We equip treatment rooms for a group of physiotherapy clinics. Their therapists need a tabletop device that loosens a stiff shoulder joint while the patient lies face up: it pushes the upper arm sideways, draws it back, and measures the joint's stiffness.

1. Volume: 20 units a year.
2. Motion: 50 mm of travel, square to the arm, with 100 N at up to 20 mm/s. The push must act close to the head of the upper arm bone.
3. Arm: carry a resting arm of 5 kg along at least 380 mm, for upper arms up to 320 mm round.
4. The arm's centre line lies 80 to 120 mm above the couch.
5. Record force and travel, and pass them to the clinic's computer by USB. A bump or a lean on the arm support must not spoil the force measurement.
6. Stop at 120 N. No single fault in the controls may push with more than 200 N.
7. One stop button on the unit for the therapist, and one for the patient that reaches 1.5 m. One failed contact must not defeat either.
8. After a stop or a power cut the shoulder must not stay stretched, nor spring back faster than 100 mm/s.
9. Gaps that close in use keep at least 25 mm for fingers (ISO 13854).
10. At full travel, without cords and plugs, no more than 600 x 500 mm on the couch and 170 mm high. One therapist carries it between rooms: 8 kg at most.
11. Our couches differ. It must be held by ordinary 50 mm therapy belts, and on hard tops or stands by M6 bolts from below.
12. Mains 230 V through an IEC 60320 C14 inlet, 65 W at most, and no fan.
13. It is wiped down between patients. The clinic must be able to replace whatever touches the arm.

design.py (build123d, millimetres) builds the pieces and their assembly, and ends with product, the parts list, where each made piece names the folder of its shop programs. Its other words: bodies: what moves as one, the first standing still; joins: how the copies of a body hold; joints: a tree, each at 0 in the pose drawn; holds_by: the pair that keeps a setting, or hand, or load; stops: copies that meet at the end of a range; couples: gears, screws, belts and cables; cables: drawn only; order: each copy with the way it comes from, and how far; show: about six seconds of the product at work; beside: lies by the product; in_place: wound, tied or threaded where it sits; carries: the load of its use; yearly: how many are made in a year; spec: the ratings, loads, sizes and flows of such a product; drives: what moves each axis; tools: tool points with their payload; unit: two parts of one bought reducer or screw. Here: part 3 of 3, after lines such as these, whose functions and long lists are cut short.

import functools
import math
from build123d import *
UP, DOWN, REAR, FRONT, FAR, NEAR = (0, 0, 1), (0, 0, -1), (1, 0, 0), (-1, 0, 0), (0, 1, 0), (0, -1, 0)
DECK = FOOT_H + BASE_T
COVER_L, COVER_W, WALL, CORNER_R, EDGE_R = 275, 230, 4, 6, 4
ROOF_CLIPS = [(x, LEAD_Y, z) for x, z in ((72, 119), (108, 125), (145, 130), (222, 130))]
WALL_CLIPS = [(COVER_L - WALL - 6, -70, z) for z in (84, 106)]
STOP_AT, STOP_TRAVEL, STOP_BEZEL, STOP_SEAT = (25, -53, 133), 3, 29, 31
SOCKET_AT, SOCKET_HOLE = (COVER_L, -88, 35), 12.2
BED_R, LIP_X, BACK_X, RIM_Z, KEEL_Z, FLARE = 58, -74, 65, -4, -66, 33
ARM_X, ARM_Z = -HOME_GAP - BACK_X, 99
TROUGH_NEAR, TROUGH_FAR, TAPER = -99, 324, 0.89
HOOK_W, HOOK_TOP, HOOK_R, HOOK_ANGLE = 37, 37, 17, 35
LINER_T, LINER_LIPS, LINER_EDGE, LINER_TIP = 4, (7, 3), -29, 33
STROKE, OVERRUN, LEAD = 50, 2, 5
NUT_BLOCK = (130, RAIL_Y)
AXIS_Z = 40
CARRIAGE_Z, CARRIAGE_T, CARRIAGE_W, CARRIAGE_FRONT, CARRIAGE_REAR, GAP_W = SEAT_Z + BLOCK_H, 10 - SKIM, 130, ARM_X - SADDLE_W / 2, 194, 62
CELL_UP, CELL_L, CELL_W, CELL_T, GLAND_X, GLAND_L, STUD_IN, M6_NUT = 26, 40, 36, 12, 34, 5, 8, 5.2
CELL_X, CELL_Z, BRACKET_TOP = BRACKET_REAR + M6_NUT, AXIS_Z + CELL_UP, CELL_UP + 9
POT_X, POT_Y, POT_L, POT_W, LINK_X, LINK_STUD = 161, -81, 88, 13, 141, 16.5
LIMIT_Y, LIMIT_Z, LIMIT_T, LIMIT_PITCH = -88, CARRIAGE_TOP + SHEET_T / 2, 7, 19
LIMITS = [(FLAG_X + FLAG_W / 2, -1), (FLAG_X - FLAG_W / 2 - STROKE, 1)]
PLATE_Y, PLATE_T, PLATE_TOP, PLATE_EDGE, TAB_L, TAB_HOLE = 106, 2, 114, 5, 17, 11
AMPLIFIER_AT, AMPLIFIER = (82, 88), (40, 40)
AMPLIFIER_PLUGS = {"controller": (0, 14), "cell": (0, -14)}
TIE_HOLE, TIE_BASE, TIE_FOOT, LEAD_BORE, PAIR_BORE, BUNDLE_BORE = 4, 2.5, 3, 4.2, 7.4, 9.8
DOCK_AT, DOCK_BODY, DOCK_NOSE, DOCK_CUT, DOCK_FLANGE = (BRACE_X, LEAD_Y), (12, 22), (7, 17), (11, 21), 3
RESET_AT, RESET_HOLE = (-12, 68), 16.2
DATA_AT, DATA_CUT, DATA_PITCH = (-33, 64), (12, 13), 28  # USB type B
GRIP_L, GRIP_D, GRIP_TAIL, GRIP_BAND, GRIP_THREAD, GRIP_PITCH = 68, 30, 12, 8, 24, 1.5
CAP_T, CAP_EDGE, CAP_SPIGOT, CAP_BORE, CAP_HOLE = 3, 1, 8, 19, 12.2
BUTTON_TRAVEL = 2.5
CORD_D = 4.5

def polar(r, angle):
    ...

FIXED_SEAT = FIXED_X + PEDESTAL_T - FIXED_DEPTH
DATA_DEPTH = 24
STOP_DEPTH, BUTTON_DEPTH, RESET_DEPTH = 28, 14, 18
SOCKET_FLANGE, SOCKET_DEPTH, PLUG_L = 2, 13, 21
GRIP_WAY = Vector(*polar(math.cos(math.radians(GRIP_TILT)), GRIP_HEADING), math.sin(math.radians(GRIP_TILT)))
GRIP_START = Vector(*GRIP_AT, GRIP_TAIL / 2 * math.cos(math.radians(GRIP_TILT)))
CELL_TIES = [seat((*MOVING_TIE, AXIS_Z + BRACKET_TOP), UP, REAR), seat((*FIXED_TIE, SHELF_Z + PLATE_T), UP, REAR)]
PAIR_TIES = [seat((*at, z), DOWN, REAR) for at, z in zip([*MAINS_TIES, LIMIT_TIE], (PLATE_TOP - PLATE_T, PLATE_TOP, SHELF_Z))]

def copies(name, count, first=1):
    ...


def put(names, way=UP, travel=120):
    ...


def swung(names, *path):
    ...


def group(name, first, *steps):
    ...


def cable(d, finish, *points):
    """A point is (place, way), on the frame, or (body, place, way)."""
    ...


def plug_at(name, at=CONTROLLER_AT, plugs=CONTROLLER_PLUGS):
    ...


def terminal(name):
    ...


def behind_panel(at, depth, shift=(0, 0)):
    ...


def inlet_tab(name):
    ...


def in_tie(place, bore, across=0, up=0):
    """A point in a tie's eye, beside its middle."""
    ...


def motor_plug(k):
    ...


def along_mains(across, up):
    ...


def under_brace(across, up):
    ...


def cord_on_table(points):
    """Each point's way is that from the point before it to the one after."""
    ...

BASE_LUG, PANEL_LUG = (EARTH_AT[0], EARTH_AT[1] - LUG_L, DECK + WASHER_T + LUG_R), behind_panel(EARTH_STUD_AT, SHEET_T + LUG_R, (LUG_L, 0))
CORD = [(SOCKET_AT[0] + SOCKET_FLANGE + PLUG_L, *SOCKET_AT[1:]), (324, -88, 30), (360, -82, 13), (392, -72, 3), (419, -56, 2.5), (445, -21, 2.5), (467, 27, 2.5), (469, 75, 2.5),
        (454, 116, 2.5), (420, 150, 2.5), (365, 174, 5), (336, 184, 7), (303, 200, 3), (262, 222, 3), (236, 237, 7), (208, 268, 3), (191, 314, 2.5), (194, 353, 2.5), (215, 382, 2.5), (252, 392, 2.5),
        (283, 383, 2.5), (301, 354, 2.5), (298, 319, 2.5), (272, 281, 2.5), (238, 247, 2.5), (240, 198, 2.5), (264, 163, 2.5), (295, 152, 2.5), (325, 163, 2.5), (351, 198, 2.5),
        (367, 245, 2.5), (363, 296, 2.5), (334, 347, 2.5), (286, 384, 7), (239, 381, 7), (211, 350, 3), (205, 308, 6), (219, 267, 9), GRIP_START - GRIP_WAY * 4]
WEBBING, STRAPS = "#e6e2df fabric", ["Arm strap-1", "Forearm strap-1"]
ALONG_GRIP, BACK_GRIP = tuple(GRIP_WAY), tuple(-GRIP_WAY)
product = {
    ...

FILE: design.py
    "joints": [
        {"name": "glide", "type": "slide", "on": "frame", "moves": "carriage", "at": [NUT_BLOCK[0], 0, CARRIAGE_Z], "axis": FRONT, "range": [0, STROKE]},
        {"name": "screw", "type": "hinge", "on": "frame", "moves": "screw", "at": [FIXED_SEAT, 0, AXIS_Z], "axis": REAR},
        # The top stop latches when pressed and is twisted to release; the hand stop springs back. Reset button and mains rocker stand at rest
        {"name": "top stop", "type": "slide", "on": "frame", "moves": "stop mushroom", "at": STOP_AT, "axis": DOWN, "range": [0, STOP_TRAVEL], "holds_by": ["Stop mushroom-1", "Stop switch-1"]},
        {"name": "hand stop", "type": "slide", "on": "frame", "moves": "hand button", "at": GRIP_START + GRIP_WAY * GRIP_L, "axis": BACK_GRIP, "range": [0, BUTTON_TRAVEL],
         "holds_by": ["Hand button-1", "Hand switch-1"]},
    ],
    "stops": [
        {"joint": name, "at": at, "between": pair}
        for name, travel, pair in (("top stop", STOP_TRAVEL, ["Stop mushroom-1", "Stop switch-1"]), ("hand stop", BUTTON_TRAVEL, ["Hand button-1", "Hand switch-1"])) for at in (0, travel)
    ],
    "couples": [{"follows": "screw", "drive": "glide", "ratio": 360 / LEAD, "between": ["Ball screw-1", "Ball nut-1"], "unit": True}],
    # On the driver's 1 A the motor gives 0.155 N m at 240 rpm and 0.166 N m at stall. On the lead of 5 mm, less 28 N of drag, that is 147 N and 160 N:
    #   1.5 times the rated thrust, more than the cut-out, and less than the cell's 200 N.
    # The cell cuts out at 120 N; on the return also where the force departs by 30 N from what it was at that place on the way out, so the arm's load hides no caught hand.
    # There is no holding brake, which would keep the shoulder stretched. Either relay, as it drops, puts 3.3 Ohm across the driver's rail, and the motor
    #   brakes as a generator through the driver's diodes with up to 0.1 N m; 120 N turn it with 0.086 at most, and ease the trough back at about 30 mm/s.
    "drives": [{"joint": "glide", "by": ["Motor stator-1", "Motor rotor-1"], "rated": 100, "peak": 120, "speed": 20, "brake": False}],
    "tools": [{"on": "Trough-1", "at": [ARM_X, (TROUGH_NEAR + TROUGH_FAR) / 2, ARM_Z - BED_R * (1 + TAPER) / 2 + LINER_T], "payload_kg": 5}],
    "carries": [{"on": ["Trough-1"], "newtons": 50}],
    "beside": ["Hand grip-1"],
    # Rails: 230 V 0.4 A from the fused, switched inlet to the supply; 24 V 2.7 A from the supply to the controller;
    #   24 V 0.7 A through the controller's two relays to the motor driver; 5 V 0.5 A from the controller's converter for logic and sensors.
    # Motor (1 A a phase, which is all that the driver can give) and its encoder: one cable each from the driver,
    #   which takes step, direction and enable from the controller and returns its alarm.
    # Load cell: four screened cores to the amplifier, and six on to the controller; the fifth stops the drive if any core breaks,
    #   and the sixth switches a resistor across one of the cell's gauges before each stroke, which must shift the reading.
    # Potentiometer and limit switches: three cores each; data socket: four; reset: two.
    # Top stop and hand stop: four cores each, for two normally closed contacts, one in the coil circuit of each relay; the relays' contacts lie in series.
    #   Either button, a pulled plug, a crushed cord, a lifted cover, a hung processor or a sagging supply cuts the driver's power and brakes the motor until reset is pressed.
    #   Both leads are clipped to the cover without slack, and end in its plug; eight cores go on from the socket to the controller.
    # The cell's lead is the only one that moves: its two ties are never more than 67 apart, and between them 120 of it roll as a U of radius 29.
    # Earth: inlet to the base's screw, from there to the supply, and inlet to the panel's stud. The mains wires are double-insulated,
    #   and tied to each other and to the chassis near both ends, so that a loose end reaches nothing that moves. There is no fan.
    "cables": [
        cable(3.2, "brown plastic", (inlet_tab("live"), FRONT), ((230, 57, 90), (0, -0.2, 1)), *along_mains(-1.7, 1), ((155, 55, 95), (-0.8, 0.9, -1)), (terminal("live"), FAR)),
        cable(3.2, "blue plastic", (inlet_tab("neutral"), FRONT), ((230, 48, 90), (0, 0.2, 1)), *along_mains(1.7, 1), ((155, 50, 98), (-1, 0.4, -0.7)), (terminal("neutral"), FAR)),
        cable(2.4, "#8fae1c plastic", (inlet_tab("earth"), FRONT), ((229, 41, 37), (0, -0.7, -1)), ((230, 37, 26), DOWN), (BASE_LUG, FAR)),
        cable(2.4, "#8fae1c plastic", (inlet_tab("earth"), FRONT), ((227, 47, 62), (-0.1, -0.4, 1)), ((248, 37, 83), (1, -0.1, 0.3)), (PANEL_LUG, NEAR)),
        cable(2.4, "#8fae1c plastic", (BASE_LUG, NEAR), ((223, 41, 26), (-0.2, -0.2, 1)), ((228, 52, 61), (0.4, 0.3, 1)), ((234, 54, 78), (0.2, 0, 1)), *along_mains(0, -1.8), ((161, 51, 106), (-1, -0.1, -0.4)),
              (terminal("earth"), FAR)),
        cable(2.4, "red plastic", (terminal("plus"), NEAR), ((145, 39, 96), (1, -0.25, 0.2)), *under_brace(-1.4, 3.3), ((190, -42, 100), (1, -0.9, 0)),
              ((220, -66, 101), (0.8, -1, -0.1)), (Vector(plug_at("supply")) + Vector(2, 0, 0), NEAR)),
        cable(2.4, "black plastic", (terminal("minus"), NEAR), ((154, 41, 95), (1, -0.3, 0.25)), *under_brace(1.4, 3.3), ((194, -42, 101), (1, -0.7, -0.1)),
              ((220, -68, 98), (0.4, -1, 0)), (Vector(plug_at("supply")) - Vector(2, 0, 0), NEAR)),
        cable(4.5, "black rubber", (terminal("power"), NEAR), ((187, 53, 95), (-0.1, -1, 0.4)), *under_brace(2.3, -0.5), ((203, -55, 104), (0.4, -1, -0.2)), (plug_at("motor power"), NEAR)),
        cable(4.5, "grey plastic", (terminal("signals"), NEAR), ((176, 54, 96), (0, -1, 0.5)), *under_brace(-2.3, -0.5), ((192, -51, 100), (0.6, -1, -0.2)), (plug_at("driver"), NEAR)),
        cable(5, "black rubber", (terminal("motor"), NEAR), ((211, 22, 99), (0.2, -1, -0.2)), (motor_plug(0), DOWN)),
        cable(4, "grey plastic", (terminal("encoder"), NEAR), ((217, 46, 93), (0.2, -1, 0.2)), (motor_plug(1), DOWN)),
        cable(4, "grey plastic", ("carriage", (CELL_X + GLAND_X, -CELL_W / 2 - GLAND_L, CELL_Z), NEAR), ("carriage", (130, -39, 72), (-1, -0.2, 0.5)),
              ("carriage", in_tie(CELL_TIES[0], LEAD_BORE), FRONT), ((34, -47, 74), NEAR), (in_tie(CELL_TIES[1], LEAD_BORE), REAR), (plug_at("cell", AMPLIFIER_AT, AMPLIFIER_PLUGS), NEAR)),
        cable(4, "grey plastic", (plug_at("controller", AMPLIFIER_AT, AMPLIFIER_PLUGS), FAR), ((110, -66, 100), REAR), (plug_at("amplifier"), NEAR)),
        cable(4, "grey plastic", ((POT_X + POT_L - 6, POT_Y, DECK + POT_W + 4), UP), ((231, -73, 45), (-1, 0.5, 0.5)), ((211, -71, 49), (-1, -0.4, 0.1)), (plug_at("travel"), NEAR)),
        cable(3.5, "black rubber", ((LIMITS[0][0], LIMIT_Y, LIMIT_Z + 12.7), UP), ((75, -88, 52), (1, 0, 0.8)), (in_tie(PAIR_TIES[2], PAIR_BORE, 1.8), REAR), ((137, -70, 55), (1, -0.1, -0.2)), (plug_at("home"), NEAR)),
        cable(3.5, "black rubber", ((LIMITS[1][0], LIMIT_Y, LIMIT_Z + 12.7), UP), ((27, -84, 62), (1, 0.3, 0.1)), (in_tie(PAIR_TIES[2], PAIR_BORE, -1.8), REAR), ((124, -71, 51), (1, -0.2, -0.1)),
              (plug_at("out"), NEAR)),
        cable(4, "black rubber", (Vector(STOP_AT) + Vector(4, 0, -STOP_DEPTH - 4), REAR), *[(at, REAR) for at in ROOF_CLIPS[:3]], ((DOCK_AT[0] - DOCK_BODY[0] / 2, *ROOF_CLIPS[2][1:]), REAR)),
        cable(4, "black rubber", ((COVER_L - SOCKET_DEPTH, *SOCKET_AT[1:]), FRONT), ((246, -82, 45), (-0.4, 0.6, 1)), *[(at, UP) for at in WALL_CLIPS], ((251, -62, 130), (-1, 0.9, 0.3)),
              (ROOF_CLIPS[3], FRONT), ((DOCK_AT[0] + DOCK_BODY[0] / 2, *ROOF_CLIPS[3][1:]), FRONT)),
        cable(5, "black rubber", ((DOCK_AT[0] - DOCK_BODY[0] / 2, DOCK_AT[1], PLATE_TOP - 10), FRONT), ((161, -65, 102), (-0.7, -1, -0.3)), (plug_at("stops"), NEAR)),
        cable(3, "black rubber", (behind_panel(RESET_AT, RESET_DEPTH + 4), FRONT), ((243, 6, 68), NEAR), ((236, -32, 66), (-0.6, -1, -0.3)), (plug_at("reset"), NEAR)),
        cable(4, "grey plastic", (behind_panel(DATA_AT, DATA_DEPTH - 3, (-7, 0)), NEAR), (plug_at("data"), NEAR)),
        cable(CORD_D, "#eeeeea plastic", (CORD[0], REAR), *cord_on_table(CORD), (CORD[-1], ALONG_GRIP), (GRIP_START + GRIP_WAY * (GRIP_L + CAP_T - BUTTON_DEPTH - 4), ALONG_GRIP)),
    ],
    # The screws of the drive and the carriage go in with thread-locking fluid; those of retainer and clamps at 0.3 and 0.1 N m.
    # Each rail is pressed against its datum pins while it is screwed down. The guide bar screws go in once the bearing block is fast, with the nut next to it.
    # The overload nuts are set once the cell is calibrated, with the screw held and 180 N on the carriage, first one way and then the other.
    "order": [
        {"put": ["Base plate-1"]},
        put(copies("Foot", 6), DOWN, 20), put(copies("Foot sleeve", 4), DOWN, 20),
        put(copies("Datum pin", 4) + copies("Drive dowel", 2)),
        put(copies("Rail", 2)), put(copies("Rail screw", 16)),
        put(["Guide block-1", "Guide block-3"], REAR, 230), put("Guide block-5", REAR, 200), put(["Guide block-2", "Guide block-4"], REAR, 150),
        group("front stop", "Stop block-1", put("Buffer-1", REAR, 20)), group("rear stop", "Stop block-2", put("Buffer-2", FRONT, 20)),
        put("@front stop"), put("@rear stop"), put(copies("Stop block screw", 4)),
        put("Brush strip-1"), put(copies("Brush screw", 2)),
        put(["Potentiometer-1", "Potentiometer rod-1"]), put(copies("Potentiometer clamp", 2)), put(copies("Clamp screw", 4)),
        group("carriage", "Carriage-1", put("Stop block-3", DOWN, 20), put(copies("Stop block screw", 2, 5), DOWN, 20)),
        put("@carriage"), put("Guide bar-1"), put(copies("Block screw", 20)), put("Link nut-1"), put("Limit flag-1"), put(copies("Flag screw", 2)),
        group("fixed end", "Fixed bearing block-1",
              put(["Thrust bearing outer ring-1", "Thrust bearing inner ring-1"], REAR, 30), put(["Thrust bearing outer ring-2", "Thrust bearing inner ring-2"], REAR, 30),
              put("Bearing retainer-1", REAR, 20), put(copies("Retainer screw", 4), REAR, 20)),

        group("drive line", ["Ball screw-1", "Ball nut-1"],
              put("Nut bracket-1", FRONT, 120), put(copies("Flange screw", 6), REAR, 80),
              put("@fixed end", REAR, 70), put("Bearing spacer-1", REAR, 40), put("Locknut-1", REAR, 40)),
        put("@drive line"), put(copies("Bearing block screw", 2)), swung(copies("Guide bar screw", 2), (-30, 0, 0), (0, 0, 80)),
        group("motor", "Motor bracket-1", put(["Motor stator-1", "Motor rotor-1"], REAR, 50), put(copies("Motor screw", 4), FRONT, 50),
              put("Coupling-1", FRONT, 50), put("Coupling screw-2", UP, 40)),
        swung("@motor", (16, 0, 0), (0, 0, 80)), put(copies("Drive dowel", 2, 3)), put(copies("Motor bracket screw", 4)), put("Coupling screw-1"),
        put(copies("Overload rod", 2), FRONT, 95), put(copies("Rod nut", 2), FRONT, 20), swung(copies("Overload nut", 2), (28, 0, 0), (0, 0, 60)),
        group("load cell", "Load cell-1", put("Front cell stud-1", FRONT, 30), put("Rear cell stud-1", REAR, 30), put("Cell nut-2", FRONT, 50), put("Cell nut-3", REAR, 50)),
        swung("@load cell", (29, 0, 0), (0, 0, 60)), swung("Cell nut-1", (-20, 0, 0), (0, 0, 60)),
        swung("Thrust bridge-1", (20, 0, 0), (0, 0, 100)), put(copies("Bridge screw", 2)), swung("Cell nut-4", (9, 0, 0), (0, 0, 60)),
        swung(copies("Overload nut", 2, 3), (10, 0, 0), (0, 0, 60)), put("Tie mount-1"), put("Tie mount screw-1"),
        *[step for k, (_, way) in enumerate(LIMITS, 1) for step in (
            group(f"limit {k}", f"Limit bracket-{k}", put(f"Limit switch-{k}", (-way, 0, 0), 20), put(copies("Limit switch screw", 2, 2 * k - 1), (-way, 0, 0), 20),
                  put(copies("Limit switch nut", 2, 2 * k - 1), (way, 0, 0), 30)),
            put(f"@limit {k}", NEAR, 50))],
        put(copies("Limit bracket screw", 4)), put("Toothed washer-1"), put("Earth lug-1"), put("Earth screw-1"),
        group("power", "Power plate-1", put(["Clinch nut-4", "Clinch nut-6", "Wire tie-1"], DOWN, 20),
              put(["Power supply-1", "Motor driver-1"], NEAR, 80), put(copies("Case screw", 8), FAR, 20)),
        group("boards", "Board plate-1", put(["Clinch nut-3", "Clinch nut-5", "Wire tie-3"], DOWN, 20), put(copies("Standoff", 10), NEAR, 20),
              put(["Controller board-1", "Amplifier board-1"], FAR, 40), put(copies("Board screw", 10), FAR, 40), put("Lead tie-1", UP, 60)),
        put("@power"), put("@boards"), put(copies("Plate screw", 4)),
        group("brace", "Cable brace-1", put(["Cover socket-1", "Wire tie-2", *copies("Harness tie", 2)], DOWN, 30), put(copies("Brace screw", 2, 5), UP, 30)),
        put("@brace"), put(copies("Brace screw", 4)),
        group("panel", "Rear panel-1", put(copies("Clinch nut", 2), FRONT, 30), put(["Mains inlet-1", "Mains rocker-1"], REAR, 50), put(copies("Inlet screw", 2), REAR, 20),
              put(["Reset switch-1", "Reset button-1"], REAR, 40), put("Reset switch nut-1", FRONT, 50),
              put("Earth stud-1", REAR, 30), put("Earth lug-2", FRONT, 50), put("Toothed washer-2", FRONT, 50), put("Earth nut-1", FRONT, 50), put("Data socket-1", FRONT, 50), put(copies("Data socket screw", 2), REAR, 20)),
        put("@panel", REAR, 60), put(copies("Panel screw", 2), REAR, 20),
        group("cover", "Cover-1", put(["Stop switch-1", "Stop mushroom-1"], UP, 60), put("Stop switch nut-1", DOWN, 140),
              put("Hand switch socket-1", REAR, 30), swung("Socket nut-1", (-15, 0, 0), (0, 0, -60)), put("Cover plug-1", DOWN, 150), put(copies("Cover plug screw", 2), DOWN, 150)),
        put("@cover", UP, 160), put(copies("Cover screw", 2), NEAR, 20), put(copies("Cover screw", 2, 3), FAR, 20),
        put("Trough-1"), put(copies("Trough screw", 4)), put("Warning label-1", REAR, 20), swung("Liner-1", (-1, 0, 1), (0, TROUGH_NEAR - TROUGH_FAR - 20, 0)),
        {"put": STRAPS, "in_place": "threaded"},
        group("cap", "Grip cap-1", put(["Hand switch-1", "Hand button-1"], ALONG_GRIP, 30), put("Hand switch nut-1", BACK_GRIP, 30)),
        group("hand switch", "Hand grip-1", put("Cord bush-1", ALONG_GRIP, 80), put("@cap", ALONG_GRIP, 30)),
        put("@hand switch", UP, 60), put("Hand switch plug-1", REAR, 30),
    ],
    "show": [
        *[{"move": {"glide": to}, "seconds": seconds, "steady": True} for to, seconds in ((STROKE, 2.5), (30, 1), (STROKE, 1), (STROKE - 5, 0.4), (STROKE, 0.4), (0, 2.5))],
        {"move": {"hand stop": BUTTON_TRAVEL}, "seconds": 0.2}, {"move": {"hand stop": 0}, "seconds": 0.2},
    ],
    "spec": {
        "grams": 7000,
        "volts": 230, "watts": 65,
        "work": [{"drive": "screw", "by": "motor", "out": "glide", "travel": STROKE, "newtons": 100, "rated": 155}],
        "loads": [{"on": "Trough-1", "newtons": 120, "way": REAR, "at": [ARM_X + polar(BED_R, 20)[0], TROUGH_NEAR + HOOK_W / 2, ARM_Z + polar(BED_R, 20)[1]]}],
        "mates": [["Motor bracket-1", "NEMA 17"]],
    },
}
